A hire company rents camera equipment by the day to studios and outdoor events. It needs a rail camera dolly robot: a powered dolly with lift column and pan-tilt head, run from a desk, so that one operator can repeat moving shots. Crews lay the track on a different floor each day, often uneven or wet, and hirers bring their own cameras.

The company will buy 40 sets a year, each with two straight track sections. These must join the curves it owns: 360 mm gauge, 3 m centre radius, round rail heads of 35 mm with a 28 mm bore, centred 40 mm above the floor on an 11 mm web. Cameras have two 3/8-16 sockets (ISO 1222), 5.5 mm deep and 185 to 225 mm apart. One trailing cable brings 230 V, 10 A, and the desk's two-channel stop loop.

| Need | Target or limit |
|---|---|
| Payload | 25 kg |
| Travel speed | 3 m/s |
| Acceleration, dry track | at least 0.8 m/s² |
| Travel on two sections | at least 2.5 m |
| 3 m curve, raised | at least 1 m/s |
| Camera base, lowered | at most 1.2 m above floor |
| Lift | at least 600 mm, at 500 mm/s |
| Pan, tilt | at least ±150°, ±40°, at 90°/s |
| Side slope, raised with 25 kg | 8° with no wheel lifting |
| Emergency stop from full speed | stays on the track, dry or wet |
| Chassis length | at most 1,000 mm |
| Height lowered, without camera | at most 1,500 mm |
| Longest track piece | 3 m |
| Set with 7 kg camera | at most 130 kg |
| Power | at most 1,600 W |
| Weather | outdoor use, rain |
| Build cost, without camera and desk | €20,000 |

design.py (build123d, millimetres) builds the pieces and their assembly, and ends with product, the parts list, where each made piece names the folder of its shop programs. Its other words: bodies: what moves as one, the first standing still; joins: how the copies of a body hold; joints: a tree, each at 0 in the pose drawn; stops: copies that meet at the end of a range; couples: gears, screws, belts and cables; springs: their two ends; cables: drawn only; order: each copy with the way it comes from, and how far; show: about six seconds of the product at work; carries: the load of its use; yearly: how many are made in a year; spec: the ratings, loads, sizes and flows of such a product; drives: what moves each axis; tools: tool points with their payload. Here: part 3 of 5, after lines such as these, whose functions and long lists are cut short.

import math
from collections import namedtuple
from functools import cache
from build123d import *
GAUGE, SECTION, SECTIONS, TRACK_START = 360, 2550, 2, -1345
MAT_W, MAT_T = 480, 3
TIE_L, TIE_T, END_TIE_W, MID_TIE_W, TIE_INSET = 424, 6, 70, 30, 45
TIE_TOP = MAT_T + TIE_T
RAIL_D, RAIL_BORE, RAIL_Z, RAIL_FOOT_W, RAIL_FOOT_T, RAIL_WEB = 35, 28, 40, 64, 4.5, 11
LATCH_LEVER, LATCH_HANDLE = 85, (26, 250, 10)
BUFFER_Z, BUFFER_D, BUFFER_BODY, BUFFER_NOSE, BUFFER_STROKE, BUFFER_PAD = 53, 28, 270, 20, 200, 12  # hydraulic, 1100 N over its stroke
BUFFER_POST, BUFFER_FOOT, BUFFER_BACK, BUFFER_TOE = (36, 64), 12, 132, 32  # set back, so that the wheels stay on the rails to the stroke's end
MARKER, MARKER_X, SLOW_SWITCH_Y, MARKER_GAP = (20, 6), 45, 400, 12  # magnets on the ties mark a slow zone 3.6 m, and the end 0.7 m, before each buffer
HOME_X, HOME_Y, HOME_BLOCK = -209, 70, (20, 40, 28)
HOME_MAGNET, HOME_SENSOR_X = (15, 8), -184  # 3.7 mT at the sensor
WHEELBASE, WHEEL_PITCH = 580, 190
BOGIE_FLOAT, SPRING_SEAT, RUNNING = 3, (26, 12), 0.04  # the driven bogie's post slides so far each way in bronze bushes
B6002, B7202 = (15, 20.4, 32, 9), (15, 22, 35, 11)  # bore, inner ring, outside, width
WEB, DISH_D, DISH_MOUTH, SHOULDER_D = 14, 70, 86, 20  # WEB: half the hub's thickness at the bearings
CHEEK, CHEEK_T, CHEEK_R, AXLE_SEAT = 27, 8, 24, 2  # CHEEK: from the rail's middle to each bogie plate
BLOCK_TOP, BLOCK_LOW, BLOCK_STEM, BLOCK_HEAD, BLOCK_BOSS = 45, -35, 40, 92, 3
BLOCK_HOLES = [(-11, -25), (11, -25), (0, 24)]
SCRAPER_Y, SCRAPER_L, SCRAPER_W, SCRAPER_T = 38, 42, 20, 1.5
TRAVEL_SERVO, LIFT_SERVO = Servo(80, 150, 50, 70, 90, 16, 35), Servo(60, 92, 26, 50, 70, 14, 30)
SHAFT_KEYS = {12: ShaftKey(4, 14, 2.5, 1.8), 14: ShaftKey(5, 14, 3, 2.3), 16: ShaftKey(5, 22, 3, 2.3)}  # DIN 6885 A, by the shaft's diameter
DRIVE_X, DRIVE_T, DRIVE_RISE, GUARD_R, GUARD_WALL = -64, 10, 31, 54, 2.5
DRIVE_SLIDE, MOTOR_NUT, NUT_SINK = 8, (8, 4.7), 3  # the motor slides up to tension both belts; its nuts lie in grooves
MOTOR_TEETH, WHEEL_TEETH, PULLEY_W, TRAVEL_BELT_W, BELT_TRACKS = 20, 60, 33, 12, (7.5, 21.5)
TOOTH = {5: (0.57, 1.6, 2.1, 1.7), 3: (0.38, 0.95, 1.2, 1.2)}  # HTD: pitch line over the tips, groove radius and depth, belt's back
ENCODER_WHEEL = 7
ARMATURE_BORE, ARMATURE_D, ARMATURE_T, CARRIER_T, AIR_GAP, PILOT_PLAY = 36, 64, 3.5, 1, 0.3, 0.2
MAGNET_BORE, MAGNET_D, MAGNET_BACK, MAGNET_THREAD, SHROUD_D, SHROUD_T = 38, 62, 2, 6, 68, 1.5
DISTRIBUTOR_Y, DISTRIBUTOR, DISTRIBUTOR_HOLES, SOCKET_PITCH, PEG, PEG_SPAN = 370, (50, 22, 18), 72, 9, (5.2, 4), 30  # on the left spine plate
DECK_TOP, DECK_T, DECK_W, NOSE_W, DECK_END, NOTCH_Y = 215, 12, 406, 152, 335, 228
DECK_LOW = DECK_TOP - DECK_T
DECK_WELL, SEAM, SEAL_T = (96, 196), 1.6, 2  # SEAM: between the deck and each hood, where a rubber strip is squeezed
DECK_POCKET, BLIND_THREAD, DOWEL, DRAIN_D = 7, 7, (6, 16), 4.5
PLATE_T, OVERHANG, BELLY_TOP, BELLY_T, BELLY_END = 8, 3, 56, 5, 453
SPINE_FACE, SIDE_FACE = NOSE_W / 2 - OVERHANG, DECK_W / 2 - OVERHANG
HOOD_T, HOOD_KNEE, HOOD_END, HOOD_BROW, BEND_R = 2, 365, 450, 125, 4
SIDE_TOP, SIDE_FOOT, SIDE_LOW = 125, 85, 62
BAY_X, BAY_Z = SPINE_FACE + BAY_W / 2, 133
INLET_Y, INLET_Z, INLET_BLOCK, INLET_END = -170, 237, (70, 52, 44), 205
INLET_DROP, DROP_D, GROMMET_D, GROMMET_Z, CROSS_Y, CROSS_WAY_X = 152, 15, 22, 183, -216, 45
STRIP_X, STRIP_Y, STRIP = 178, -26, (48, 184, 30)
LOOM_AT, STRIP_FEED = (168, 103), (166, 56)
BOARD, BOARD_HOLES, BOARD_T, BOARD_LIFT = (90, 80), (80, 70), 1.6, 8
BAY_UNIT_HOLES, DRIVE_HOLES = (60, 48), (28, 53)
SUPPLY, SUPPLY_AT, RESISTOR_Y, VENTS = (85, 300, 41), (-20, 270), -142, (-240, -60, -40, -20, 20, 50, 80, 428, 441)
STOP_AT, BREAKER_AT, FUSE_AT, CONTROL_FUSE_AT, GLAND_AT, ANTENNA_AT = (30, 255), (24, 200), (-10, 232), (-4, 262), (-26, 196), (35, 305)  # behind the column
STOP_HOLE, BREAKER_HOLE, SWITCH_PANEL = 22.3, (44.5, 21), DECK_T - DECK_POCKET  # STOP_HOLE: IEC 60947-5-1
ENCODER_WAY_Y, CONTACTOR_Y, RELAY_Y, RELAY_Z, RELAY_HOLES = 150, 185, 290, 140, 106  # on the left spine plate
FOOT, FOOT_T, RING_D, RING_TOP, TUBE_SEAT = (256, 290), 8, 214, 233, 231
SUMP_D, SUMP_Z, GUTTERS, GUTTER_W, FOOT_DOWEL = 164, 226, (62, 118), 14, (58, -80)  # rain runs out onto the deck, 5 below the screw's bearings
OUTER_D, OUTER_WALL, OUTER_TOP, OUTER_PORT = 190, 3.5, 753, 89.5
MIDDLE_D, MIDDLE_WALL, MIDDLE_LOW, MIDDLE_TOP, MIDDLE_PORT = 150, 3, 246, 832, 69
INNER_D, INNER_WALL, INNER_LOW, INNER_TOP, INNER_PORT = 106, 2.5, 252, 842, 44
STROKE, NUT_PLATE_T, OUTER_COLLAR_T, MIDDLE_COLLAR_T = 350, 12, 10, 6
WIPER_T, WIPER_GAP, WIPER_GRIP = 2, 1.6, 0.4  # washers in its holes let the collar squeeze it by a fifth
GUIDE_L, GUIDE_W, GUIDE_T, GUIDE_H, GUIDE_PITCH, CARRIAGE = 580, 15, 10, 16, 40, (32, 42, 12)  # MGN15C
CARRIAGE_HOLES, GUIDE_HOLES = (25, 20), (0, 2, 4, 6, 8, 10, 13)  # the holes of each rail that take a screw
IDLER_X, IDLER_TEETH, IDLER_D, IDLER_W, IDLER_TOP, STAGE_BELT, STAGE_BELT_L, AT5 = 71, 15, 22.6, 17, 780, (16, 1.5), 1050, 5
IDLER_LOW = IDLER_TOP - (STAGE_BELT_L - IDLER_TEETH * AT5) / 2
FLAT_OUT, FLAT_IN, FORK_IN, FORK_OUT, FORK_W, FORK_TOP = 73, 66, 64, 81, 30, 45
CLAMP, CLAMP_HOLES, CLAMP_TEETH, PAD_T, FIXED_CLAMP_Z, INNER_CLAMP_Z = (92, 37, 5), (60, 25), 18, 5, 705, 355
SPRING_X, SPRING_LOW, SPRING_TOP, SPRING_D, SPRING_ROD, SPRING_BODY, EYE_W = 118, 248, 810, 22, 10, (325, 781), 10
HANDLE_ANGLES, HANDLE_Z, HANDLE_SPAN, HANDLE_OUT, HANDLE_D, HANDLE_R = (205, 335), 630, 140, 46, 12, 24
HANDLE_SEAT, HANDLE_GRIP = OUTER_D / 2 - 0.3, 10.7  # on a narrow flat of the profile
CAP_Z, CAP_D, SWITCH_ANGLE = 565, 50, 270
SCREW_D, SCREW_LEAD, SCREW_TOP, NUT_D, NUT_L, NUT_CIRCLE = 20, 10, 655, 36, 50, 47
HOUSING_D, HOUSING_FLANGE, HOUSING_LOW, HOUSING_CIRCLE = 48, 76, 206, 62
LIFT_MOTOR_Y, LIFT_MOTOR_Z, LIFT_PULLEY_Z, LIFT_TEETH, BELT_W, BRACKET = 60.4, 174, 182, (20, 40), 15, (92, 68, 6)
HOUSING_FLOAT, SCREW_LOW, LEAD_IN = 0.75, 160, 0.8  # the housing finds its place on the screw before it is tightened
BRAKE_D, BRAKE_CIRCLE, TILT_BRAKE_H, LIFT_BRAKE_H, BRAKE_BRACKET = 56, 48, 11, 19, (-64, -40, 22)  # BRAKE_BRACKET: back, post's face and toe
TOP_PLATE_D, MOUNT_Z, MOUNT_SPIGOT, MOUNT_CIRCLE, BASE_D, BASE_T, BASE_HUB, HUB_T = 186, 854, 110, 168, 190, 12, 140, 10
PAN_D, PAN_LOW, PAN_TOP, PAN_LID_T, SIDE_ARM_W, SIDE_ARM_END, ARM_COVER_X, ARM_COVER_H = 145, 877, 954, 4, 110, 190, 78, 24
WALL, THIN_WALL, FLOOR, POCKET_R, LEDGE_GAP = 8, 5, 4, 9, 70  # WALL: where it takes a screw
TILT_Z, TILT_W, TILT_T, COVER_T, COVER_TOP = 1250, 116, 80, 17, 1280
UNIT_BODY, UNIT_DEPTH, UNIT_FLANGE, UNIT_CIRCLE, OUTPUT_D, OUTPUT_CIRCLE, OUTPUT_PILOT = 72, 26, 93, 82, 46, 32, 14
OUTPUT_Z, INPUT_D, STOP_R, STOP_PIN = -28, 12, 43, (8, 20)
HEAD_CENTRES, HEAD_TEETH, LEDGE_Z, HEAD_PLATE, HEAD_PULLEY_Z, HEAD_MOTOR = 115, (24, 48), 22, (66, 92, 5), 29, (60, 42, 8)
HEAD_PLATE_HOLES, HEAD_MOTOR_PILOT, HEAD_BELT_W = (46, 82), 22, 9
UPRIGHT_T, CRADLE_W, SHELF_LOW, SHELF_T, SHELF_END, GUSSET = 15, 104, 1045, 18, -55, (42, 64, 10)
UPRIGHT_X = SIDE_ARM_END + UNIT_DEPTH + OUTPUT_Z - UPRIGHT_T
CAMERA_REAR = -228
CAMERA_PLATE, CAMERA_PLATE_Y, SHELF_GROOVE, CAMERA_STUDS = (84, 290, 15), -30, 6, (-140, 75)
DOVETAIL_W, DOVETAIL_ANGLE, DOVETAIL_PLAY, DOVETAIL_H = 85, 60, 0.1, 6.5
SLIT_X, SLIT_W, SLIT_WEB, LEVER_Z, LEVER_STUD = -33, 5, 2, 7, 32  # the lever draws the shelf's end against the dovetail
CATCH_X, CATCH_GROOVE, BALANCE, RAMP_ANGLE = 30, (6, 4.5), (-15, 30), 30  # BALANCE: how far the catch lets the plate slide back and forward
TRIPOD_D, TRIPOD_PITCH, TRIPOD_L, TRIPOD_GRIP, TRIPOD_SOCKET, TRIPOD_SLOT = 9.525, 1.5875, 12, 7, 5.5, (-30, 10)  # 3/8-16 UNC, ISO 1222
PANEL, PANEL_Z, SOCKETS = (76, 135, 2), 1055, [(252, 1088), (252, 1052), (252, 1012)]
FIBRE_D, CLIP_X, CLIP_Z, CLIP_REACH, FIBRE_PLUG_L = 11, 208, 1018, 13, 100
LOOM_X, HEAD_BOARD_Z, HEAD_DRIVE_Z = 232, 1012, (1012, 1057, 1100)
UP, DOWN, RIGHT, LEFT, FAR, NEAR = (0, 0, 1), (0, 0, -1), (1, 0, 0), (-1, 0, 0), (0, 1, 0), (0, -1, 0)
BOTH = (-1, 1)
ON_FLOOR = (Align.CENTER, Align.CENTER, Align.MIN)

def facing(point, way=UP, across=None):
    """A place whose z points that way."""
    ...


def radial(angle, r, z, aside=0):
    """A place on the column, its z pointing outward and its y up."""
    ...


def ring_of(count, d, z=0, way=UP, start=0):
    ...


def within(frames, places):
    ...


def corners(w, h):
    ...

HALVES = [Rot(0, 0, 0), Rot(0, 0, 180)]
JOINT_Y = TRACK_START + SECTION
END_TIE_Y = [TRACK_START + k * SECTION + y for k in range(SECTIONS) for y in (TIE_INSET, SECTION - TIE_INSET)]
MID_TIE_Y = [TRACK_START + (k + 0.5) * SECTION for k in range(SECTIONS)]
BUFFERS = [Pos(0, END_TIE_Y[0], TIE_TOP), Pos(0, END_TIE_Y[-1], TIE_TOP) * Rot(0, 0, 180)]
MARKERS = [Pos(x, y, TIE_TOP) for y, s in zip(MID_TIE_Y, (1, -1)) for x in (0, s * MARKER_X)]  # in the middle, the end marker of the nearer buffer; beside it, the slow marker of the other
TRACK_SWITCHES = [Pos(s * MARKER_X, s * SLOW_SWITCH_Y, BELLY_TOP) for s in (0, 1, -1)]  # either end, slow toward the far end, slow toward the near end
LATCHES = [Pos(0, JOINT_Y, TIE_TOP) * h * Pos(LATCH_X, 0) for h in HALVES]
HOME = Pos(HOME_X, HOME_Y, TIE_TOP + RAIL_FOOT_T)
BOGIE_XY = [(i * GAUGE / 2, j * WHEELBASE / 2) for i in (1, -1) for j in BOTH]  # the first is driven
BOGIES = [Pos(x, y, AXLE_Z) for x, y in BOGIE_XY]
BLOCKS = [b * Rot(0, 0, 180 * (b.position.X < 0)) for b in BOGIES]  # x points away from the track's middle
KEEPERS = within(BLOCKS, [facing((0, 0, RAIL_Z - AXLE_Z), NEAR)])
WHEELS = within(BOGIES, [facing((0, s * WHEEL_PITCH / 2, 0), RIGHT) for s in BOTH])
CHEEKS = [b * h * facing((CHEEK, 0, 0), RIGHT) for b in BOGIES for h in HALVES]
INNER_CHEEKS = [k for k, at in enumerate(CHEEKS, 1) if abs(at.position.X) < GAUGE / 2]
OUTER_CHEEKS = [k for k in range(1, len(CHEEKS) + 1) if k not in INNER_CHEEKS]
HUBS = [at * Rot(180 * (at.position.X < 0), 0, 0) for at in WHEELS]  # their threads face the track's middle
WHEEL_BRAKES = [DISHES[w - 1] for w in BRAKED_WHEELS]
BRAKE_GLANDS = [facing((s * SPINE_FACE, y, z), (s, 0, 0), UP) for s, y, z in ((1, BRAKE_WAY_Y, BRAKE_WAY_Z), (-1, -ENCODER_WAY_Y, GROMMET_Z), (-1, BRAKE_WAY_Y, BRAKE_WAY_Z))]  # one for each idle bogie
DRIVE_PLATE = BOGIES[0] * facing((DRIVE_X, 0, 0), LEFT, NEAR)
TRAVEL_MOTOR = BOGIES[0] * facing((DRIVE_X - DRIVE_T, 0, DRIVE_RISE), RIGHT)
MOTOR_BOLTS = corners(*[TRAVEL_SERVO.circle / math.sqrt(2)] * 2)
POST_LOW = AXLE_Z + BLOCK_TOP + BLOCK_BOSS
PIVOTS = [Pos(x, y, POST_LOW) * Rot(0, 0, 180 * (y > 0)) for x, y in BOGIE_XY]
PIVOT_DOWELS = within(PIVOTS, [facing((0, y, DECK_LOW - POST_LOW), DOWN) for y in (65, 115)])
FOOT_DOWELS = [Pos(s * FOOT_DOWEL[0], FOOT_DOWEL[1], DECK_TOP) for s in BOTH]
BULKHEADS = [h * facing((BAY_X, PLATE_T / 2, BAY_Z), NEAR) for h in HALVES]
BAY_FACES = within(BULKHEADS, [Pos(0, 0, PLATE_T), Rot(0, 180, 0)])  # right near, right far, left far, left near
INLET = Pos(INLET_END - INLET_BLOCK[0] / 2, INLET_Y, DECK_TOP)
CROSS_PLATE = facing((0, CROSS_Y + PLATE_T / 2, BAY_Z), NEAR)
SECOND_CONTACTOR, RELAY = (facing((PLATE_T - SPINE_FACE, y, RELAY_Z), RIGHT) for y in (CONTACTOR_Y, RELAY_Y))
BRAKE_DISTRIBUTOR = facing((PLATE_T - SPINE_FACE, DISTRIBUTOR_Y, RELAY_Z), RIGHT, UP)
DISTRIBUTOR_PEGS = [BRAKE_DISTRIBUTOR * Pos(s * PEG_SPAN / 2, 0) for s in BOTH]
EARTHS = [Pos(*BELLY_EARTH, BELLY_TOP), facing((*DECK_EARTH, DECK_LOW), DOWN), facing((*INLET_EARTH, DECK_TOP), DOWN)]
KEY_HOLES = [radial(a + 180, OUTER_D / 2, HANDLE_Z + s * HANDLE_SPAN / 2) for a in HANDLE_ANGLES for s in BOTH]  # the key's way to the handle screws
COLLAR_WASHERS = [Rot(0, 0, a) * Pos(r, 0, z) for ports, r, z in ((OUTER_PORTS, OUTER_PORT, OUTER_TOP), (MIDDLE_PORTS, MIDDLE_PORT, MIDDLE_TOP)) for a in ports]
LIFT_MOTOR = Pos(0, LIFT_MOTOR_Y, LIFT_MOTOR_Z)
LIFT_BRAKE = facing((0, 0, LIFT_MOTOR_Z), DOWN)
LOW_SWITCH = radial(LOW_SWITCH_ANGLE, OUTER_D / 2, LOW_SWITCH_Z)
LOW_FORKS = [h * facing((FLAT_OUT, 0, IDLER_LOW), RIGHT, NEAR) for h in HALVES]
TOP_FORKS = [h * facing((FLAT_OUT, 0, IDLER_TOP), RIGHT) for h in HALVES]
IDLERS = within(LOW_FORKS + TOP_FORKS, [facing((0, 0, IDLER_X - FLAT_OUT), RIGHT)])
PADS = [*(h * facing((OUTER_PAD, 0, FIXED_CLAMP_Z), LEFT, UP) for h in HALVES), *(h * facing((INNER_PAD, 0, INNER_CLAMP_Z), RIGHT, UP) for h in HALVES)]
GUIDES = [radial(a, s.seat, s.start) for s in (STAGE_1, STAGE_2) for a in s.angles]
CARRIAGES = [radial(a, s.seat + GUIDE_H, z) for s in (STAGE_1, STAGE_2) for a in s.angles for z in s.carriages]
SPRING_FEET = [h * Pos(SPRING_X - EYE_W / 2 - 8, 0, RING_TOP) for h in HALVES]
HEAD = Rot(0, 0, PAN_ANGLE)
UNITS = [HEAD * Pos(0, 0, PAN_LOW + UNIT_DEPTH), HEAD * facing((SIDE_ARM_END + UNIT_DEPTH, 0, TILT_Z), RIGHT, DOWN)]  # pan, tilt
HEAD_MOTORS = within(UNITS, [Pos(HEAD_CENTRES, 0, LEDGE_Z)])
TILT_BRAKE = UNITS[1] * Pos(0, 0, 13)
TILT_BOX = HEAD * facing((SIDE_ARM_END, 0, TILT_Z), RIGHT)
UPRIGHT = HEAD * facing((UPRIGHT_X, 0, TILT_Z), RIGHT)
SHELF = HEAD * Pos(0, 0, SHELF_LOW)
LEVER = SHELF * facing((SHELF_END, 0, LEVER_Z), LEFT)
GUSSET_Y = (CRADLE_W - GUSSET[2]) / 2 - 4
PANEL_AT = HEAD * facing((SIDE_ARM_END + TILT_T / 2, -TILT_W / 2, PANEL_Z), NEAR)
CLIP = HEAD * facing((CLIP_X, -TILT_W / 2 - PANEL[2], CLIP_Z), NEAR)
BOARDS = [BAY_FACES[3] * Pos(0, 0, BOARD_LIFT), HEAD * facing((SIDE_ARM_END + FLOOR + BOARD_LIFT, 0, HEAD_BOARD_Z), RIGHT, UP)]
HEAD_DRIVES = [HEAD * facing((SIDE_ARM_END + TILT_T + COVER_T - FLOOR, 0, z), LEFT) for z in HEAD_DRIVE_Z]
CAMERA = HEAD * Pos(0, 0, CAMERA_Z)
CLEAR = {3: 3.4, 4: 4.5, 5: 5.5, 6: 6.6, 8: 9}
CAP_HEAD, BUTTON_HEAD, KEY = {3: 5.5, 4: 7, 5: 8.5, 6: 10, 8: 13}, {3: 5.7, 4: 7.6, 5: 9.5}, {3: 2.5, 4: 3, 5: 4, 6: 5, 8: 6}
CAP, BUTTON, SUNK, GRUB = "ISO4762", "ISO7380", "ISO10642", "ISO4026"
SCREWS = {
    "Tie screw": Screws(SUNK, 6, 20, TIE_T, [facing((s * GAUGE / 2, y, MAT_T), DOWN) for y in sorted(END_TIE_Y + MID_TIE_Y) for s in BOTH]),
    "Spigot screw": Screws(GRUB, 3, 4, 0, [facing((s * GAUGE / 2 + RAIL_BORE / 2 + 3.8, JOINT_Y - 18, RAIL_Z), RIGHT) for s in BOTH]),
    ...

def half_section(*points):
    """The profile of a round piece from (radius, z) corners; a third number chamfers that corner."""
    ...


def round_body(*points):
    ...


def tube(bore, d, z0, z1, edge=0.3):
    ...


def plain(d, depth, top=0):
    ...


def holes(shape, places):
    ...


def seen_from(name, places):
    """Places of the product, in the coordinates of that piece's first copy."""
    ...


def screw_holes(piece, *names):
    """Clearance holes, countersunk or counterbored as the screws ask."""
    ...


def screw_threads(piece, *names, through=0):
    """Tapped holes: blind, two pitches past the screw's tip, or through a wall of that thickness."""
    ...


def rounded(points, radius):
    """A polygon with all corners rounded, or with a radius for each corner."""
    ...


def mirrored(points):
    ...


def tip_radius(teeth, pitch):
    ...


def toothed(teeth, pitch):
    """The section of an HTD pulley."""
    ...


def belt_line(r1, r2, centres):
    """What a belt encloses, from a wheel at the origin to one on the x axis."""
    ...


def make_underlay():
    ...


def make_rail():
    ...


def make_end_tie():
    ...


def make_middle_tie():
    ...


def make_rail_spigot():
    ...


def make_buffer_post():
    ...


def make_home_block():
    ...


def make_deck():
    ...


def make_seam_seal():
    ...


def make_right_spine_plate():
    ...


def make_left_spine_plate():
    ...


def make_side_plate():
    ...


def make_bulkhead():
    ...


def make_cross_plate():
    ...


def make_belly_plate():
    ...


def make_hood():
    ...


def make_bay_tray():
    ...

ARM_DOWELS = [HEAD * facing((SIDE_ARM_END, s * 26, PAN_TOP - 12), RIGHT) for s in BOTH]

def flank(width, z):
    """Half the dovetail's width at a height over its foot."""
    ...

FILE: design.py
@cache
def make_camera_plate():
    w, l, t = CAMERA_PLATE
    rear, front = (y - CAMERA_PLATE_Y for y in CAMERA_STUDS)
    ramp = CATCH_GROOVE[1] / math.tan(math.radians(RAMP_ANGLE))
    with BuildPart() as plate:
        with BuildSketch():
            RectangleRounded(w, l, 8)
        extrude(amount=t)
        for s in BOTH:
            vee = [(s * DOVETAIL_W / 2, 0), (s * DOVETAIL_W / 2, DOVETAIL_H), (s * flank(DOVETAIL_W, DOVETAIL_H), DOVETAIL_H)]
            extrude(Plane.XZ * rounded(vee, 0), l, both=True, mode=Mode.SUBTRACT)
        extrude(Plane.YZ * rounded([(l / 2 - ramp, 0), (l / 2, 0), (l / 2, CATCH_GROOVE[1])], 0), w, both=True, mode=Mode.SUBTRACT)  # presses the catch down as the plate goes in
        with BuildSketch():
            SlotArc(Edge.make_line(*[(CATCH_X, -CAMERA_PLATE_Y - y) for y in BALANCE]), CATCH_GROOVE[0])
        extrude(amount=CATCH_GROOVE[1], mode=Mode.SUBTRACT)
        with BuildSketch():  # a pocket underneath
            with Locations((0, -18)):
                RectangleRounded(44, 150, POCKET_R)
        extrude(amount=t - FLOOR, mode=Mode.SUBTRACT)
        for d, depth in ((20, t - TRIPOD_GRIP), (10, t)):  # a hole and a slot for the tripod screws
            with BuildSketch():
                with Locations((0, rear)):
                    Circle(d / 2)
                SlotArc(Edge.make_line(*[(0, front + y) for y in TRIPOD_SLOT]), d)
            extrude(amount=depth, mode=Mode.SUBTRACT)
    return plate.part


@cache
def make_controller_board():
    with BuildPart() as board:
        with BuildSketch():
            Rectangle(*BOARD)
            with Locations(*corners(*BOARD_HOLES)):
                Circle(1.6, mode=Mode.SUBTRACT)
        extrude(amount=BOARD_T)
    return board.part


# ---------------------------------------------------------------- bought pieces, modelled to their sizes
@cache
def screw_body(kind, d, length):
    r, tip = d / 2, min(0.12 * d, 0.6)
    head = {
        CAP: [(r, 0), (CAP_HEAD[d] / 2, 0), (CAP_HEAD[d] / 2, d, 0.1 * d), (0, d)],
        BUTTON: [(r, 0), (0.95 * d, 0), (0.95 * d, 0.1 * d), (0.75 * d, 0.36 * d), (0.4 * d, 0.55 * d), (0, 0.55 * d)],
        SUNK: [(r, -0.62 * d), (1.12 * d, 0), (0, 0)],
        GRUB: [(r, 0), (0, 0)],
    }[kind]
    with BuildPart() as screw:
        revolve(half_section((0, -length), (r, -length, tip), *head), Axis.Z)
        with BuildSketch(Plane.XY.offset(head[-1][1])):
            RegularPolygon({CAP: KEY[d], GRUB: d / 2}.get(kind, 0.64 * d) / 2, 6, major_radius=False)
        extrude(amount=-0.42 * d, mode=Mode.SUBTRACT)
    return screw.part


def screw(name):
    return screw_body(*SCREWS[name][:3])


def stepped(*steps, bore=0):
    """A round piece from (diameter, z) steps: each diameter runs from its z to the next step's."""
    outline = [p for (d, z0), (_, z1) in zip(steps, steps[1:]) for p in ((d / 2, z0), (d / 2, z1))]
    return round_body((bore / 2, steps[0][1]), *outline, (bore / 2, steps[-1][1]))


def dowel(d, length):
    return round_body((0, 0), (d / 2, 0, 0.1 * d), (d / 2, length, 0.1 * d), (0, length))


def inner_ring(size):
    return tube(size[0], size[1], 0, size[3], 0.2)


def outer_ring(size):
    return tube(size[1] + 0.6, size[2], 0, size[3])


def flat_on(d, z0, z1):
    with Locations((d / 2 - 1, 0, z0)):
        Box(2, d, z1 - z0, align=(Align.MIN, Align.CENTER, Align.MIN), mode=Mode.SUBTRACT)


@cache
def shaft_key(d):
    """A parallel key as it lies in a shaft on the z axis, opposite the set screw's flat."""
    key = SHAFT_KEYS[d]
    with BuildPart() as part:
        with BuildSketch(Plane.YZ.offset(key.depth - d / 2)):
            SlotOverall(key.length, key.width, rotation=90)
        extrude(amount=-key.width)
    return part.part


@cache
def servo_stator(servo, flange_t, bolt):
    bolts = [at.position for at in ring_of(4, servo.circle, start=45)]
    with BuildPart() as stator:
        with BuildSketch():
            RectangleRounded(servo.flange, servo.flange, 4)
        extrude(amount=-servo.length)
        with BuildSketch(Plane.XY.offset(-flange_t)):
            with Locations(*[p * 1.12 for p in bolts]):
                RectangleRounded(0.22 * servo.flange + 1, 0.22 * servo.flange + 1, 4, mode=Mode.ADD)
        extrude(amount=-servo.length, mode=Mode.SUBTRACT)
        Cylinder(servo.pilot / 2, 3, align=ON_FLOOR)
        with Locations((0, servo.flange / 2 + 5, 40 - servo.length)):
            Box(24, 12, 44)  # power, brake and encoder sockets
        add(stepped((0.55 * servo.flange + 1, servo.tail - 0.05 - servo.length), (servo.shaft + 0.1, -19.95), (0, 3)), mode=Mode.SUBTRACT)
        holes(plain(CLEAR[bolt], flange_t), [Pos(p) for p in bolts])
    return stator.part


@cache
def servo_rotor(servo, name):
    with BuildPart() as rotor:
        add(stepped((0.55 * servo.flange, servo.tail - servo.length), (servo.shaft, -20), (0, servo.reach)))
        flat_on(servo.shaft, 10, servo.reach)
        holes(shaft_key(servo.shaft), seen_from(f"{name} rotor", PLACES[f"{name} key"]))
    return rotor.part


@cache
def pulley(teeth, pitch, bore, width, grub, grubs, hub=0):
    """A flanged stock pulley with a set screw for each of its tracks; the 5 mm ones have a keyway."""
    r = tip_radius(teeth, pitch)
    with BuildPart() as part:
        extrude(toothed(teeth, pitch), width)
        add([stepped((2 * r + 4, z), (0, z + 0.9)) for z in (k * (width - 0.9) / len(grubs) for k in range(len(grubs) + 1))])
        if hub:
            add(stepped((bore + 8, width), (0, width + hub)))
        holes(plain(bore, 0, width + hub), [Pos()])
        if pitch == 5:
            Box(bore / 2 + SHAFT_KEYS[bore].hub, SHAFT_KEYS[bore].width + 0.02, width, align=(Align.MAX, Align.CENTER, Align.MIN), mode=Mode.SUBTRACT)
        holes(plain(grub, 0, r + 1), [facing((0, 0, z), RIGHT) for z in grubs])
    return part.part


@cache
def belt(r1, r2, centres, width, back):
    with BuildPart() as band:  # its teeth are left out
        extrude(belt_line(r1 + back, r2 + back, centres), width, dir=UP)
        extrude(belt_line(r1, r2, centres), width, dir=UP, mode=Mode.SUBTRACT)
    return band.part


def htd_belt(teeth, pitch, centres, width):
    return belt(*(tip_radius(n, pitch) for n in teeth), centres, width, TOOTH[pitch][3])


@cache
def make_motor_nut():
    with BuildPart() as nut:
        with BuildSketch():
            RegularPolygon(MOTOR_NUT[0] / 2, 6, major_radius=False)
            Circle(2.5, mode=Mode.SUBTRACT)
        extrude(amount=MOTOR_NUT[1])
    return nut.part


@cache
def make_idler():
    with BuildPart() as idler:
        with BuildSketch():
            Circle(IDLER_D / 2)
            with PolarLocations(IDLER_D / 2, IDLER_TEETH):
                Rectangle(2.6, 2.4, mode=Mode.SUBTRACT)
            Circle(2.53, mode=Mode.SUBTRACT)
        extrude(amount=IDLER_W / 2, both=True)
    return idler.part


@cache
def make_ball_screw():
    low = SCREW_LOW - HOUSING_LOW
    with BuildPart() as spindle:
        add(stepped((INPUT_D, low), (B7202[0], -6), (SCREW_D, TUBE_SEAT - HOUSING_LOW), (0, SCREW_TOP - HOUSING_LOW)))
        flat_on(INPUT_D, low, -7)
        holes(shaft_key(INPUT_D), seen_from("Ball screw", PLACES["Screw key"]))
    return spindle.part


@cache
def make_ball_nut():
    with BuildPart() as nut:
        add(stepped((NUT_D, -6), (58, 0), (NUT_D, 10), (0, NUT_L - 6), bore=SCREW_D + 0.1))
        screw_holes("Ball nut", "Ball nut screw")
    return nut.part


def guide_section(play):
    w, groove = GUIDE_W / 2 + play, GUIDE_W / 2 - 1 + play
    return rounded(mirrored([(w, 0), (w, 6.5 + play), (groove, 6.5 + play), (groove, 8.5 - play), (w, 8.5 - play), (w, GUIDE_T + play)]), 0)


@cache
def make_guide_rail():
    with BuildPart() as rail:
        extrude(Plane.XZ * guide_section(0), -GUIDE_L)
        holes(stepped((3.5, -GUIDE_T), (6, -4.5), (0, 0)), [Pos(0, y, GUIDE_T) for y in range(10, GUIDE_L, GUIDE_PITCH)])
    return rail.part


@cache
def make_guide_carriage():
    with BuildPart() as carriage:
        Box(*CARRIAGE, align=(Align.CENTER, Align.CENTER, Align.MAX))
        extrude(Pos(0, 0, -GUIDE_H) * (Plane.XZ * guide_section(0.03)), CARRIAGE[1], both=True, mode=Mode.SUBTRACT)
        holes(plain(3, 4.6), [Pos(x, y) for x, y in corners(*CARRIAGE_HOLES)])
    return carriage.part


def gas_spring_half(body):
    with BuildPart() as half:
        add(body)
        with BuildSketch(Plane.YZ):
            Circle(9)
        extrude(amount=EYE_W / 2, both=True)
        holes(plain(8.1, EYE_W, EYE_W), [facing((0, 0, 0), RIGHT)])
    return half.part


@cache
def make_gas_spring_rod():
    return gas_spring_half(stepped((SPRING_ROD - 0.2, 6), (16, 14), (SPRING_ROD, 34), (0, 460)))


@cache
def make_gas_spring_tube():
    low, top, r = SPRING_BODY[0] - SPRING_TOP, SPRING_BODY[1] - SPRING_TOP, SPRING_ROD / 2 + 0.05
    return gas_spring_half(round_body((r, low), (SPRING_D / 2, low, 1.5), (SPRING_D / 2, top, 2), (4.9, top), (4.9, -6), (0, -6), (0, top - 8), (r, top - 8)))


@cache
def make_reducer_case():
    with BuildPart() as case:  # circular spline and the crossed-roller bearing's outer ring
        r, bore = UNIT_BODY / 2, OUTPUT_D / 2 + 0.05
        revolve(half_section((bore, -UNIT_DEPTH), (r, -UNIT_DEPTH, 0.5), (r, 0), (UNIT_FLANGE / 2, 0), (UNIT_FLANGE / 2, 8, 0.5), (30, 8), (30, 13), (INPUT_D / 2 + 0.05, 13), (INPUT_D / 2 + 0.05, 5.05), (25.6, 5.05), (25.6, -14), (28.05, -14), (28.05, -22), (bore, -22)), Axis.Z)
        screw_holes("Reducer case", "Reducer screw")
        holes(plain(3, 6.5), ring_of(3, BRAKE_CIRCLE, 13, UP, 60))
    return case.part


@cache
def make_reducer_output():
    with BuildPart() as output:  # output flange, inner ring and flexspline cup
        pilot, r = OUTPUT_PILOT / 2, OUTPUT_D / 2
        revolve(half_section((0, OUTPUT_Z + 4), (pilot, OUTPUT_Z + 4), (pilot, OUTPUT_Z), (r, OUTPUT_Z), (r, -21.95), (28, -21.95), (28, -14.05), (25.5, -14.05), (25.5, 4.9), (24.7, 4.9), (24.7, -12), (0, -12)), Axis.Z)
        holes(plain(6, 12), ring_of(6, OUTPUT_CIRCLE, OUTPUT_Z, DOWN))
    return output.part


@cache
def make_wave_generator():
    with BuildPart() as generator:
        add(stepped((49.2, -3), (INPUT_D, 5), (0, HEAD_PULLEY_Z + 18)))
        flat_on(INPUT_D, 14, HEAD_PULLEY_Z + 18)
    return generator.part


@cache
def make_head_motor_stator():
    d, length, shaft = HEAD_MOTOR
    with BuildPart() as stator:
        add(stepped((d, -length), (HEAD_MOTOR_PILOT, 0), (0, 2)))
        add(stepped((45, -30.05), (shaft + 0.1, -9.95), (0, 2)), mode=Mode.SUBTRACT)
        holes(plain(4, 8.5), ring_of(3, 40))
    return stator.part


@cache
def make_head_motor_rotor():
    top = HEAD_PULLEY_Z + 18 - LEDGE_Z
    with BuildPart() as rotor:
        add(stepped((44, -30), (HEAD_MOTOR[2], -10), (0, top)))
        flat_on(HEAD_MOTOR[2], 7, top)
    return rotor.part


@cache
def brake_body(name, screws):
    with BuildPart() as brake:
        add(stepped((BRAKE_D, 0), (0, SCREWS[screws].grip), bore=INPUT_D + 8))
        add(stepped((39, 2), (0, 5)), mode=Mode.SUBTRACT)
        screw_holes(name, screws)
    return brake.part


@cache
def make_brake_disc():
    with BuildPart() as disc:
        add(stepped((INPUT_D + 7, 1), (38, 2.05), (INPUT_D + 7, 4.95), (0, 10)))
        with BuildSketch(Plane.XY.offset(1)):
            Circle(INPUT_D / 2)
            with Locations((INPUT_D - 1, 0)):
                Rectangle(INPUT_D, INPUT_D, mode=Mode.SUBTRACT)
        extrude(amount=9, mode=Mode.SUBTRACT)
    return disc.part

@cache
def make_wheel_brake_body():
    pilot, shroud = (SHOULDER_D + PILOT_PLAY) / 2, SHROUD_D / 2
    lip, face, back = CARRIER_T + AIR_GAP, ARMATURE_T + AIR_GAP, CHEEK - WEB
    inside = [(pilot, back), (pilot, back - MAGNET_BACK, LEAD_IN), (MAGNET_BORE / 2, back - MAGNET_BACK), (MAGNET_BORE / 2, face), (shroud - SHROUD_T, face), (shroud - SHROUD_T, lip)]
    with BuildPart() as body:  # centred on the axle; the seal between its shroud and the armature's carrier is left out
        revolve(half_section(*inside, (shroud, lip), (shroud, face + SHROUD_T), (MAGNET_D / 2, face + SHROUD_T), (MAGNET_D / 2, back)), Axis.Z)
        screw_threads("Wheel brake body", "Wheel brake screw", through=MAGNET_THREAD)
    return body.part


@cache
def make_wheel_brake_armature():
    with BuildPart() as armature:  # its carrier is centred in the hub's dish; the flat spring between the two is left out
        add(stepped((DISH_D - PILOT_PLAY, 0), (ARMATURE_D, CARRIER_T), (0, ARMATURE_T), bore=ARMATURE_BORE))
        screw_holes("Wheel brake armature", "Armature screw, thread lock")
    return armature.part


def boxed(name, size, base=None, through=(), tapped_by=()):
    """An electrical unit in its case, on a base plate with lugs."""
    with BuildPart() as unit:
        with BuildSketch():
            RectangleRounded(*size[:2], 3)
        extrude(amount=size[2])
        chamfer(unit.edges().group_by(Axis.Z)[-1], 1)
        if base:
            with BuildSketch():
                RectangleRounded(*base[:2], 2)
            extrude(amount=base[2])
        screw_holes(name, *through)
        for screws in tapped_by:
            holes(plain(SCREWS[screws].d, SCREWS[screws].length + 1.5), seen_from(name, SCREWS[screws].seats))
    return unit.part


@cache
def make_servo_drive():
    return boxed("Servo drive", (75, 94, 26), (75, 115, 3), ["Servo drive screw"])


@cache
def make_contactor():
    return boxed("Contactor", (46, 42, 44), (70, 20, 3), ["Bay unit screw, thread lock"])


@cache
def make_safety_relay():
    return boxed("Safety relay", (96, 70, 23), (RELAY_HOLES + 10, 20, 3), ["Relay screw, thread lock"])


@cache
def make_brake_distributor():
    d, length = PEG
    with BuildPart() as block:
        add(boxed("Brake distributor", DISTRIBUTOR, (DISTRIBUTOR_HOLES + 10, 20, 3), ["Relay screw, thread lock"]))
        with Locations(*seen_from("Brake distributor", DISTRIBUTOR_PEGS)):
            add(round_body((0, 0), (d / 2, 0), (d / 2, -length, LEAD_IN), (0, -length)))
    return block.part


@cache
def make_stop_contact_block():
    with BuildPart() as block:
        Box(30, 40, 45, align=(Align.CENTER, Align.CENTER, Align.MAX))
        holes(plain(22, 16), [Pos()])  # its ring nut
    return block.part


@cache
def make_breaker_switch():
    with BuildPart() as breaker:
        with BuildSketch():
            RectangleRounded(*[size - 0.5 for size in BREAKER_HOLE], 1)
        extrude(amount=-42)
        for size, height in (((64, 25), 3), ((32, 16), 10)):  # flange and rocker
            with BuildSketch():
                RectangleRounded(*size, 3)
            extrude(amount=height)
        screw_holes("Breaker switch", "Breaker screw")
    return breaker.part


@cache
def make_fuse_holder():
    return stepped((10, -34), (12, -12), (16, 0), (13, 3), (0, 11))


@cache
def make_cable_gland():
    with BuildPart() as gland:
        add(round_body((4, -8), (8, -8), (8, 0), (7.6, 0), (7.6, 5.5), (10.6, 5.5), (10.6, 19), (7.6, 25), (4, 25)))
        with BuildSketch():
            RegularPolygon(9.5, 6, major_radius=False)
            Circle(4, mode=Mode.SUBTRACT)
        extrude(amount=3.5)
    return gland.part


@cache
def make_cable_clip():
    r = FIBRE_D / 2 + 1.5
    with BuildPart() as clip:
        with BuildSketch(Plane.YZ):
            with Locations((-CLIP_REACH, 0)):
                Rectangle(CLIP_REACH + 6, 2, align=(Align.MIN, Align.MIN))
            with Locations((-CLIP_REACH, r)):
                Circle(r)
                Circle(FIBRE_D / 2, mode=Mode.SUBTRACT)
        extrude(amount=6, both=True)
        screw_holes("Cable clip", "Clip screw")
    return clip.part


@cache
def make_fibre_plug():
    boot = [(r, z + dz) for k, z in enumerate(range(70, FIBRE_PLUG_L, 6)) for r, dz in ((9 - k / 2, -4), (9 - k / 2, -2), (11 - k / 2, -2), (11 - k / 2, 2))]
    return round_body((0, 0), (12, 0), (12, 24), (14, 24), (14, 66), *boot, (7, FIBRE_PLUG_L), (0, FIBRE_PLUG_L))


@cache
def make_radio_modem():
    return boxed("Radio modem", (48, 42, 22), (70, 20, 3), ["Bay unit screw, thread lock"])


@cache
def make_power_supply():
    return boxed("Power supply", SUPPLY, tapped_by=["Supply screw"])


@cache
def make_braking_resistor():
    return boxed("Braking resistor", (30, 96, 18), (30, 122, 3), ["Resistor screw, thread lock"])


@cache
def make_head_servo_drive():
    return boxed("Head servo drive", (64, 38, 20), tapped_by=["Head drive screw"])


@cache
def make_lens_interface():
    return boxed("Lens interface", (64, 38, 16), tapped_by=["Head drive screw"])


@cache
def make_home_sensor():
    return boxed("Home sensor", (14, 30, 8))


@cache
def make_socket_strip():
    with BuildPart() as strip:
        with BuildSketch():
            RectangleRounded(*STRIP[:2], 10)
        extrude(amount=STRIP[2])
        fillet(strip.edges().group_by(Axis.Z)[-1], 4)
        with BuildSketch():
            RectangleRounded(18, STRIP[1] + 38, 5)
        extrude(amount=3)
        holes(plain(34, 10), [Pos(0, y, STRIP[2]) for y in (-60, 0, 60)])
        screw_holes("Socket strip", "Strip screw")
    return strip.part


@cache
def make_end_buffer():
    rod_end = BUFFER_NOSE + BUFFER_STROKE
    return stepped((BUFFER_D, -BUFFER_BODY), (24, 0), (10, BUFFER_NOSE), (22, rod_end), (0, rod_end + BUFFER_PAD))  # drawn at rest, rod and body in one


@cache
def make_track_marker():
    with BuildPart() as marker:
        Cylinder(MARKER[0] / 2, MARKER[1], align=ON_FLOOR)
        screw_holes("Track marker", "Marker screw")
    return marker.part


@cache
def make_latch_handle():
    w, l, t = LATCH_HANDLE
    with BuildPart() as handle:
        with Locations((0, -LATCH_LEVER - l / 2, 9)):
            Box(w, l, t, align=ON_FLOOR)
        fillet(handle.edges().filter_by(Axis.Y), 3)
    return handle.part


@cache
def make_track_latch():
    with BuildPart() as latch:
        with Locations((0, -TIE_INSET, 0)):
            Box(36, 30, 2, align=ON_FLOOR)
        with Locations((0, -TIE_INSET + 4, 2)):
            Box(14, 56, 14, align=ON_FLOOR)
        with Locations((0, -LATCH_LEVER, 12)):
            Box(14, LATCH_LEVER - TIE_INSET, 4, align=(Align.CENTER, Align.MIN, Align.MIN))
        with BuildSketch(Plane.XY.offset(9)):
            with Locations((0, 14)):
                RectangleRounded(18, 80, 5)
                RectangleRounded(12, 74, 2, mode=Mode.SUBTRACT)
        extrude(amount=3)
        screw_holes("Track latch", "Latch screw")
    return latch.part


@cache
def make_latch_keeper():
    with BuildPart() as keeper:
        with Locations((0, TIE_INSET, 0)):
            Box(36, 30, 2, align=ON_FLOOR)
        extrude(Plane.YZ * rounded([(TIE_INSET - 6, 2), (TIE_INSET + 6, 2), (TIE_INSET + 6, 12.1), (TIE_INSET + 10, 12.1), (TIE_INSET + 10, 15), (TIE_INSET - 2, 15)], 0), 4.5, both=True)
        screw_holes("Latch keeper", "Latch screw")
    return keeper.part


@cache
def make_board_spacer():
    with BuildPart() as spacer:
        with BuildSketch():
            RegularPolygon(2.75, 6, major_radius=False)
        extrude(amount=BOARD_LIFT)
        add(plain(3, FLOOR))
        holes(plain(3, 6), [Pos(0, 0, BOARD_LIFT)])
    return spacer.part


@cache
def make_clamp_lever():
    with BuildPart() as lever:
        add(stepped((6, -LEVER_STUD), (10, 0), (14, 4), (0, 25)))
        extrude(Plane.XZ * rounded([(0, 15), (45, 27), (45, 33), (0, 24)], (0, 2, 2, 0)), 4, both=True)
    return lever.part


@cache
def make_camera():
    side = [(CAMERA_REAR, 14), (CAMERA_REAR + 16, 0), (-112, 0), (-92, 26), (0, 26), (22, 0), (100, 0), (100, 205), (84, 218), (-120, 218), (-150, 190), (CAMERA_REAR, 186)]
    grip = [(-112, 214), (-92, 292), (-60, 308), (128, 322), (136, 296), (96, 288), (92, 214), (62, 214), (60, 282), (-62, 272), (-74, 214)]
    with BuildPart() as camera:
        extrude(Plane.YZ * rounded(side, 8), 54, both=True)
        chamfer(camera.faces().filter_by(Axis.X).edges(), 5)
        extrude(Plane.YZ * rounded(grip, 5), 17, both=True)
        with BuildSketch(Plane.YZ.offset(50)):  # the side cover's swelling
            with Locations((-35, 146)):
                RectangleRounded(190, 116, 30)
        extrude(amount=18, taper=35)
        with Locations((50, -20, 58)):
            Box(14, 170, 34)
        with Locations(FIBRE_PORT * Pos(0, 0, -20)):  # the swivelling fibre socket
            Box(36, 38, 40)
        with BuildSketch(Plane.XZ.offset(-CAMERA_REAR)):  # the rear panel
            with Locations((0, 104)):
                RectangleRounded(88, 148, 5)
        extrude(amount=-3, mode=Mode.SUBTRACT)
        holes_at = [facing((x, CAMERA_REAR + 3, z), NEAR) for z, xs in ((166, (-14, 14)), (146, (-30, -10, 10, 30)), (104, (-16, 12)), (74, (-24, 0, 24)), (46, (-28, -6, 22))) for x in xs]
        with Locations(*holes_at):
            Cylinder(7, 8, align=ON_FLOOR)
        with Locations((0, -180, 190)):
            Box(80, 90, 14)
        holes(plain(TRIPOD_D, TRIPOD_SOCKET), [facing((0, y, 0), DOWN) for y in CAMERA_STUDS])
        with Locations(facing((0, 100, 163), FAR)):
            add(zoom_lens())
        with Locations((0, 112, 268)):  # viewfinder
            Box(70, 44, 44)
        with Locations((-68, 108, 268)):
            Box(84, 64, 58)
        with Locations(facing((-66, 80, 266), NEAR)):
            add(round_body((0, 0), (27, 0), (27, 100), (31, 100), (39, 140), (34, 140), (24, 118), (0, 118)))
        with Locations((52, 135, 278)):  # microphone holder and microphone
            Box(56, 30, 26)
        with Locations(facing((76, 100, 286), FAR)):
            add(round_body((0, 0), (11, 0), (11, 30), (18, 30), (18, 70), (11, 70), (11, 120), (28, 120, 10), (28, 230, 14), (0, 230)))
    return camera.part


def zoom_lens():
    with BuildPart() as lens:
        add(round_body((0, 0), (36, 0), (36, 18), (44, 18, 2), (44, 60), (47, 60), (47, 92), (44, 92), (44, 120), (48, 120, 2), (48, 190), (0, 190)))
        with Locations((62, 6, 80)):  # zoom and focus servo
            Box(46, 70, 118)
        fillet(lens.edges().filter_by(Axis.Z).filter_by(lambda e: e.center().X > 80), 16)
        with BuildSketch(Plane.XY.offset(186)):
            RectangleRounded(104, 100, 30)
        with BuildSketch(Plane.XY.offset(245)):
            RectangleRounded(140, 112, 12)
        loft()
        with BuildSketch(Plane.XY.offset(245)):
            RectangleRounded(132, 104, 9)
        extrude(amount=-40, taper=16, mode=Mode.SUBTRACT)
    return lens.part


FIBRE_PORT = facing((68, -210, 132), (0, -math.sin(math.radians(15)), -math.cos(math.radians(15))))
BELT_CENTRES = math.hypot(WHEEL_PITCH / 2, DRIVE_RISE)
TRAVEL_PULLEY_Z = DRIVE_T + 1
WHEEL_BEARINGS = within(WHEELS, [Pos(0, 0, -WEB), Pos(0, 0, WEB - B6002[3])])
PIVOT_SEATS = within(PIVOTS, [Pos(), Pos(0, 0, DECK_LOW - POST_LOW - B6002[3])])
SWITCH_DROP = BELLY_TOP - TIE_TOP - MARKER[1] - MARKER_GAP
SCREW_BEARINGS = [Pos(0, 0, HOUSING_LOW), Pos(0, 0, TUBE_SEAT - B7202[3])]

# Where the copies of each piece stand
PLACES = {
    "Underlay": [Pos(0, y, 0) for y in MID_TIE_Y],
    "End tie": [Pos(0, y, MAT_T) for y in END_TIE_Y],
    "Middle tie": [Pos(0, y, MAT_T) for y in MID_TIE_Y],
    "Rail": [facing((s * GAUGE / 2, y + SECTION / 2, TIE_TOP), NEAR) for y in MID_TIE_Y for s in BOTH],
    "Rail spigot": [facing((s * GAUGE / 2, JOINT_Y, RAIL_Z), FAR) for s in BOTH],
    "Track latch": LATCHES,
    "Latch handle": LATCHES,
    "Latch keeper": LATCHES,
    "Buffer post": BUFFERS,
    "End buffer": within(BUFFERS, [facing((0, -BUFFER_BACK, BUFFER_Z - TIE_TOP), FAR)]),
    "Track marker": MARKERS,
    "Home block": [HOME],
    "Home magnet": [HOME * Pos(0, 0, HOME_BLOCK[2] - HOME_MAGNET[1])],
    "Deck": [Pos(0, 0, DECK_LOW)],
    "Deck dowel": within(PIVOT_DOWELS + FOOT_DOWELS, [Pos(0, 0, -DOWEL[1] / 2)]),
    "Right spine plate": [facing((SPINE_FACE - PLATE_T, 0, BAY_Z), RIGHT)],
    "Left spine plate": [facing((-SPINE_FACE, 0, BAY_Z), RIGHT)],
    "Side plate": [h * facing((SIDE_FACE - PLATE_T, 0, BAY_Z), RIGHT) for h in HALVES],
    "Bulkhead": BULKHEADS,
    "Cross plate": [CROSS_PLATE],
    "Belly plate": [Pos(0, 0, BELLY_TOP - BELLY_T)],
    "Hood": [h * Pos(0, DECK_END, DECK_TOP) for h in HALVES],
    "Seam seal": [h * facing((0, DECK_END - SEAM, DECK_TOP - DECK_T / 2), FAR) for h in HALVES],
    "Bay tray": [h * Pos(BAY_X, 0, SIDE_LOW) for h in HALVES],
    "Inlet block": [INLET],
    "Side connector": [facing((INLET_END, INLET_Y, INLET_Z), RIGHT)],
    "Grommet": [facing((SPINE_FACE - PLATE_T, INLET_Y, GROMMET_Z), RIGHT), *[CROSS_PLATE * Pos(s * CROSS_WAY_X, GROMMET_Z - BAY_Z) for s in BOTH]],
    "Cable gland": [Pos(*GLAND_AT, DECK_TOP), facing((-SPINE_FACE, ENCODER_WAY_Y, GROMMET_Z), LEFT)],
    "Brake gland": BRAKE_GLANDS,
    "Socket strip": [Pos(STRIP_X, STRIP_Y, DECK_TOP)],
    "Mains plug": [Pos(STRIP_X, STRIP_Y + y, DECK_TOP + STRIP[2] - 10) for y in (0, 60)],
    "Loom connector": [Pos(*LOOM_AT, DECK_TOP), HEAD * facing((LOOM_X, 0, PAN_LOW), DOWN)],
    "Emergency stop button": [Pos(*STOP_AT, DECK_TOP)],
    "Stop contact block": [Pos(*STOP_AT, DECK_TOP - SWITCH_PANEL)],
    "Breaker switch": [Pos(*BREAKER_AT, DECK_TOP)],
    "Loom fuse": [Pos(*FUSE_AT, DECK_TOP)],
    "Control fuse": [Pos(*CONTROL_FUSE_AT, DECK_TOP)],
    "Antenna": [Pos(*ANTENNA_AT, DECK_TOP)],
    "Servo drive": BAY_FACES[:2],
    "Contactor": [BAY_FACES[2] * Pos(0, -BAY_UNIT_HOLES[1] / 2, 0), SECOND_CONTACTOR],
    "Safety relay": [RELAY],
    "Brake distributor": [BRAKE_DISTRIBUTOR],
    "Track switch": TRACK_SWITCHES,
    "Radio modem": [BAY_FACES[2] * Pos(0, BAY_UNIT_HOLES[1] / 2, 0)],
    "Power supply": [Pos(*SUPPLY_AT, BELLY_TOP)],
    "Braking resistor": [Pos(0, RESISTOR_Y, BELLY_TOP)],
    "Earth terminal": EARTHS,
    "Home sensor": [Pos(HOME_SENSOR_X, -55, SIDE_LOW + HOOD_T)],
    "Controller board": BOARDS,
    "Board spacer": within(BOARDS, [Pos(x, y, -BOARD_LIFT) for x, y in corners(*BOARD_HOLES)]),
    "Pivot arm": PIVOTS,
    "Pivot bearing inner ring": PIVOT_SEATS[2:],
    "Pivot bearing outer ring": PIVOT_SEATS[2:],
    "Pivot spacer": within(PIVOTS[1:], [Pos(0, 0, B6002[3])]),
    "Lower post bush": PIVOT_SEATS[:1],
    "Upper post bush": PIVOT_SEATS[1:2],
    "Spring seat": PIVOTS[:1],
    "Bogie spring": [PIVOTS[0] * Pos(0, 0, SPRING_SEAT[1])],
    "Drive post": PIVOTS[:1],
    "Pivot post": PIVOTS[1:],
    "Pivot collar": [Pos(x, y, DECK_TOP + 1 + BOGIE_FLOAT * (k == 0)) for k, (x, y) in enumerate(BOGIE_XY)],
    "Bogie block": BLOCKS,
    "Rail keeper": KEEPERS,
    "Bogie plate": [CHEEKS[k - 1] for k in OUTER_CHEEKS],
    "Inner bogie plate": [CHEEKS[k - 1] for k in INNER_CHEEKS],
    "Tread scraper": within(BOGIES, [h * Pos(0, SCRAPER_Y, BLOCK_TOP) for h in HALVES]),
    "Wheel hub": HUBS,
    "Tyre": WHEELS,
    "Wheel bearing inner ring": WHEEL_BEARINGS,
    "Wheel bearing outer ring": WHEEL_BEARINGS,
    "Wheel spacer": within(WHEELS, [Pos(0, 0, B6002[3] - WEB)]),
    "Drive axle": WHEELS[:2],
    "Axle": WHEELS[2:],
    "Axle sleeve": within(WHEELS, [Pos(0, 0, WEB)]),
    "Encoder ring": [WHEELS[ENCODER_WHEEL - 1] * Pos(0, 0, WEB)],
    "Wheel encoder": [WHEELS[ENCODER_WHEEL - 1] * Pos(0, 0, WEB + 4)],
    "Wheel brake armature": WHEEL_BRAKES,
    "Wheel brake body": WHEEL_BRAKES,
    "Wheel pulley": within(WHEELS[:2], [Pos(0, 0, -WEB)]),
    "Drive spacer": [BOGIES[0] * facing((DRIVE_X, y, z), RIGHT) for y, z in BLOCK_HOLES[:2]],
    "Motor plate": [DRIVE_PLATE],
    "Belt guard": [DRIVE_PLATE],
    "Guard insert": [at * facing((0, 0, -DRIVE_T)) for at in SCREWS["Guard screw"].seats],
    "Travel motor stator": [TRAVEL_MOTOR],
    "Travel motor rotor": [TRAVEL_MOTOR],
    "Travel motor key": [TRAVEL_MOTOR * Pos(0, 0, TRAVEL_PULLEY_Z + SHAFT_KEYS[TRAVEL_SERVO.shaft].length / 2)],
    "Motor nut": [TRAVEL_MOTOR * Pos(x, y, DRIVE_T - NUT_SINK) * Rot(0, 0, 90) for x, y in MOTOR_BOLTS],
    "Travel motor pulley": [TRAVEL_MOTOR * Pos(0, 0, TRAVEL_PULLEY_Z)],
    "Travel belt": [TRAVEL_MOTOR * Pos(0, 0, TRAVEL_PULLEY_Z + z - TRAVEL_BELT_W / 2) * Rot(0, 0, math.degrees(math.atan2(-DRIVE_RISE, s * WHEEL_PITCH / 2))) for z, s in zip(BELT_TRACKS, BOTH)],
    "Column foot": [Pos(0, 0, DECK_TOP)],
    "Outer tube": [Pos(0, 0, TUBE_SEAT)],
    "Outer wiper": [Pos(0, 0, OUTER_TOP)],
    "Outer collar": [Pos(0, 0, OUTER_TOP + WIPER_GAP)],
    "Collar washer": COLLAR_WASHERS,
    "Blanking plug": KEY_HOLES,
    "Handle": [radial(a, HANDLE_SEAT, HANDLE_Z) for a in HANDLE_ANGLES],
    "Upper limit switch": [radial(SWITCH_ANGLE, OUTER_D / 2, CAP_Z)],
    "Lower limit switch": [LOW_SWITCH],
    "Lift buffer": [h * facing((55, 0, SUMP_Z), DOWN) for h in HALVES],
    "Spring foot": SPRING_FEET,
    "Gas spring rod": [h * Pos(SPRING_X, 0, SPRING_LOW) for h in HALVES],
    "Gas spring tube": [h * Pos(SPRING_X, 0, SPRING_TOP) for h in HALVES],
    "Screw bearing housing": [Pos(0, 0, HOUSING_LOW)],
    "Screw bearing inner ring": SCREW_BEARINGS,
    "Screw bearing outer ring": SCREW_BEARINGS,
    "Ball screw": [Pos(0, 0, HOUSING_LOW)],
    "Ball nut": [Pos(0, 0, MIDDLE_LOW)],
    "Lock nut": [facing((0, 0, HOUSING_LOW), DOWN)],
    "Screw pulley": [Pos(0, 0, LIFT_PULLEY_Z)],
    "Screw key": [Pos(0, 0, LIFT_PULLEY_Z + BELT_W / 2 + 1)],
    "Brake bracket": [Pos(0, 0, LIFT_MOTOR_Z)],
    "Lift brake body": [LIFT_BRAKE],
    "Lift brake disc": [LIFT_BRAKE],
    "Lift motor bracket": [LIFT_MOTOR],
    "Lift motor stator": [LIFT_MOTOR * Rot(0, 0, -90)],
    "Lift motor rotor": [LIFT_MOTOR],
    "Lift motor key": [Pos(0, LIFT_MOTOR_Y, LIFT_PULLEY_Z + BELT_W / 2 + 1)],
    "Lift motor pulley": [Pos(0, LIFT_MOTOR_Y, LIFT_PULLEY_Z)],
    "Lift belt": [Pos(0, LIFT_MOTOR_Y, LIFT_PULLEY_Z + 1) * Rot(0, 0, -90)],
    "Nut plate": [Pos(0, 0, MIDDLE_LOW - NUT_PLATE_T)],
    "Middle tube": [Pos(0, 0, MIDDLE_LOW)],
    "Middle wiper": [Pos(0, 0, MIDDLE_TOP)],
    "Middle collar": [Pos(0, 0, MIDDLE_TOP + WIPER_GAP)],
    "Inner tube": [Pos(0, 0, INNER_LOW)],
    "Top plate": [Pos(0, 0, INNER_TOP)],
    "Guide rail": GUIDES,
    "Guide carriage": CARRIAGES,
    "Carriage shim": CARRIAGES,
    "Idler fork": LOW_FORKS,
    "Spring bracket": TOP_FORKS,
    "Idler": IDLERS,
    "Idler pin": within(IDLERS, [Pos(0, 0, -FORK_W / 2)]),
    "Staging belt": [h * facing((IDLER_X, STAGE_BELT[0] / 2, IDLER_LOW), NEAR, UP) for h in HALVES],
    "Belt pad": PADS,
    "Fixed belt clamp": within(PADS[:2], [Pos(0, 0, PAD_T + STAGE_BELT[1])]),
    "Inner belt clamp": within(PADS[2:], [Pos(0, 0, PAD_T + STAGE_BELT[1])]),
    "Pan base": [HEAD * Pos(0, 0, MOUNT_Z)],
    "Pan housing": [HEAD * Pos(0, 0, PAN_LOW)],
    "Pan lid": [HEAD * Pos(0, 0, PAN_TOP)],
    "Arm cover": [HEAD * Pos((ARM_COVER_X + SIDE_ARM_END - 0.3) / 2, 0, PAN_TOP + PAN_LID_T)],
    "Tilt housing": [TILT_BOX],
    "Tilt cover": [TILT_BOX * Pos(0, 0, TILT_T)],
    "Arm dowel": within(ARM_DOWELS, [Pos(0, 0, -10)]),
    "Stop pin": within(UNITS, [Pos(0, STOP_R, -UNIT_DEPTH - 6)]),
    "Reducer case": UNITS,
    "Reducer output": UNITS,
    "Wave generator": UNITS,
    "Reducer pulley": within(UNITS, [Pos(0, 0, HEAD_PULLEY_Z)]),
    "Head motor plate": HEAD_MOTORS,
    "Head motor stator": HEAD_MOTORS,
    "Head motor rotor": HEAD_MOTORS,
    "Head motor pulley": within(UNITS, [Pos(HEAD_CENTRES, 0, HEAD_PULLEY_Z)]),
    "Head belt": within(UNITS, [Pos(HEAD_CENTRES, 0, HEAD_PULLEY_Z + 2) * Rot(0, 0, 180)]),
    "Brake body": [TILT_BRAKE],
    "Brake disc": [TILT_BRAKE],
    "Head servo drive": HEAD_DRIVES[:2],
    "Lens interface": HEAD_DRIVES[2:],
    "Connector panel": [PANEL_AT],
    "Panel socket": [HEAD * facing((x, -TILT_W / 2 - PANEL[2], z), NEAR) for x, z in SOCKETS],
    "Cable clip": [CLIP],
    "Cradle upright": [UPRIGHT],
    "Cradle shelf": [SHELF],
    "Clamp lever": [LEVER],
    "Safety catch": [SHELF * facing((CATCH_X, 0, 0), DOWN)],
    "Cradle gusset": [SHELF * facing((UPRIGHT_X, s * GUSSET_Y, SHELF_T), NEAR) for s in BOTH],
    "Camera plate": [SHELF * Pos(0, CAMERA_PLATE_Y, SHELF_T - SHELF_GROOVE)],
    "Camera screw": [CAMERA * facing((0, y, -TRIPOD_GRIP), DOWN) for y in CAMERA_STUDS],
    "Camera": [CAMERA],
    "Fibre plug": [CAMERA * FIBRE_PORT],
    **{name: s.seats for name, s in SCREWS.items()},
}

if __name__ == "__main__":
    assembly = Compound(children=[
        *[at * make_underlay() for at in PLACES["Underlay"]],  # Underlay
        *[at * make_end_tie() for at in PLACES["End tie"]],  # End tie
        *[at * make_middle_tie() for at in PLACES["Middle tie"]],  # Middle tie
        *[at * make_rail() for at in PLACES["Rail"]],  # Rail

        *[at * make_rail_spigot() for at in PLACES["Rail spigot"]],  # Rail spigot
        *[at * make_track_latch() for at in PLACES["Track latch"]],  # Track latch
        *[at * make_latch_handle() for at in PLACES["Latch handle"]],  # Latch handle
        *[at * make_latch_keeper() for at in PLACES["Latch keeper"]],  # Latch keeper
        *[at * make_buffer_post() for at in PLACES["Buffer post"]],  # Buffer post
        *[at * make_end_buffer() for at in PLACES["End buffer"]],  # End buffer
        *[at * make_track_marker() for at in PLACES["Track marker"]],  # Track marker
        *[at * make_home_block() for at in PLACES["Home block"]],  # Home block
        *[at * stepped((HOME_MAGNET[0], 0), (0, HOME_MAGNET[1])) for at in PLACES["Home magnet"]],  # Home magnet
        *[at * make_deck() for at in PLACES["Deck"]],  # Deck
        *[at * dowel(*DOWEL) for at in PLACES["Deck dowel"]],  # Deck dowel
        *[at * make_right_spine_plate() for at in PLACES["Right spine plate"]],  # Right spine plate
        *[at * make_left_spine_plate() for at in PLACES["Left spine plate"]],  # Left spine plate
        *[at * make_side_plate() for at in PLACES["Side plate"]],  # Side plate
        *[at * make_bulkhead() for at in PLACES["Bulkhead"]],  # Bulkhead
        *[at * make_cross_plate() for at in PLACES["Cross plate"]],  # Cross plate
        *[at * make_belly_plate() for at in PLACES["Belly plate"]],  # Belly plate
        *[at * make_hood() for at in PLACES["Hood"]],  # Hood
        *[at * make_seam_seal() for at in PLACES["Seam seal"]],  # Seam seal
        *[at * make_bay_tray() for at in PLACES["Bay tray"]],  # Bay tray
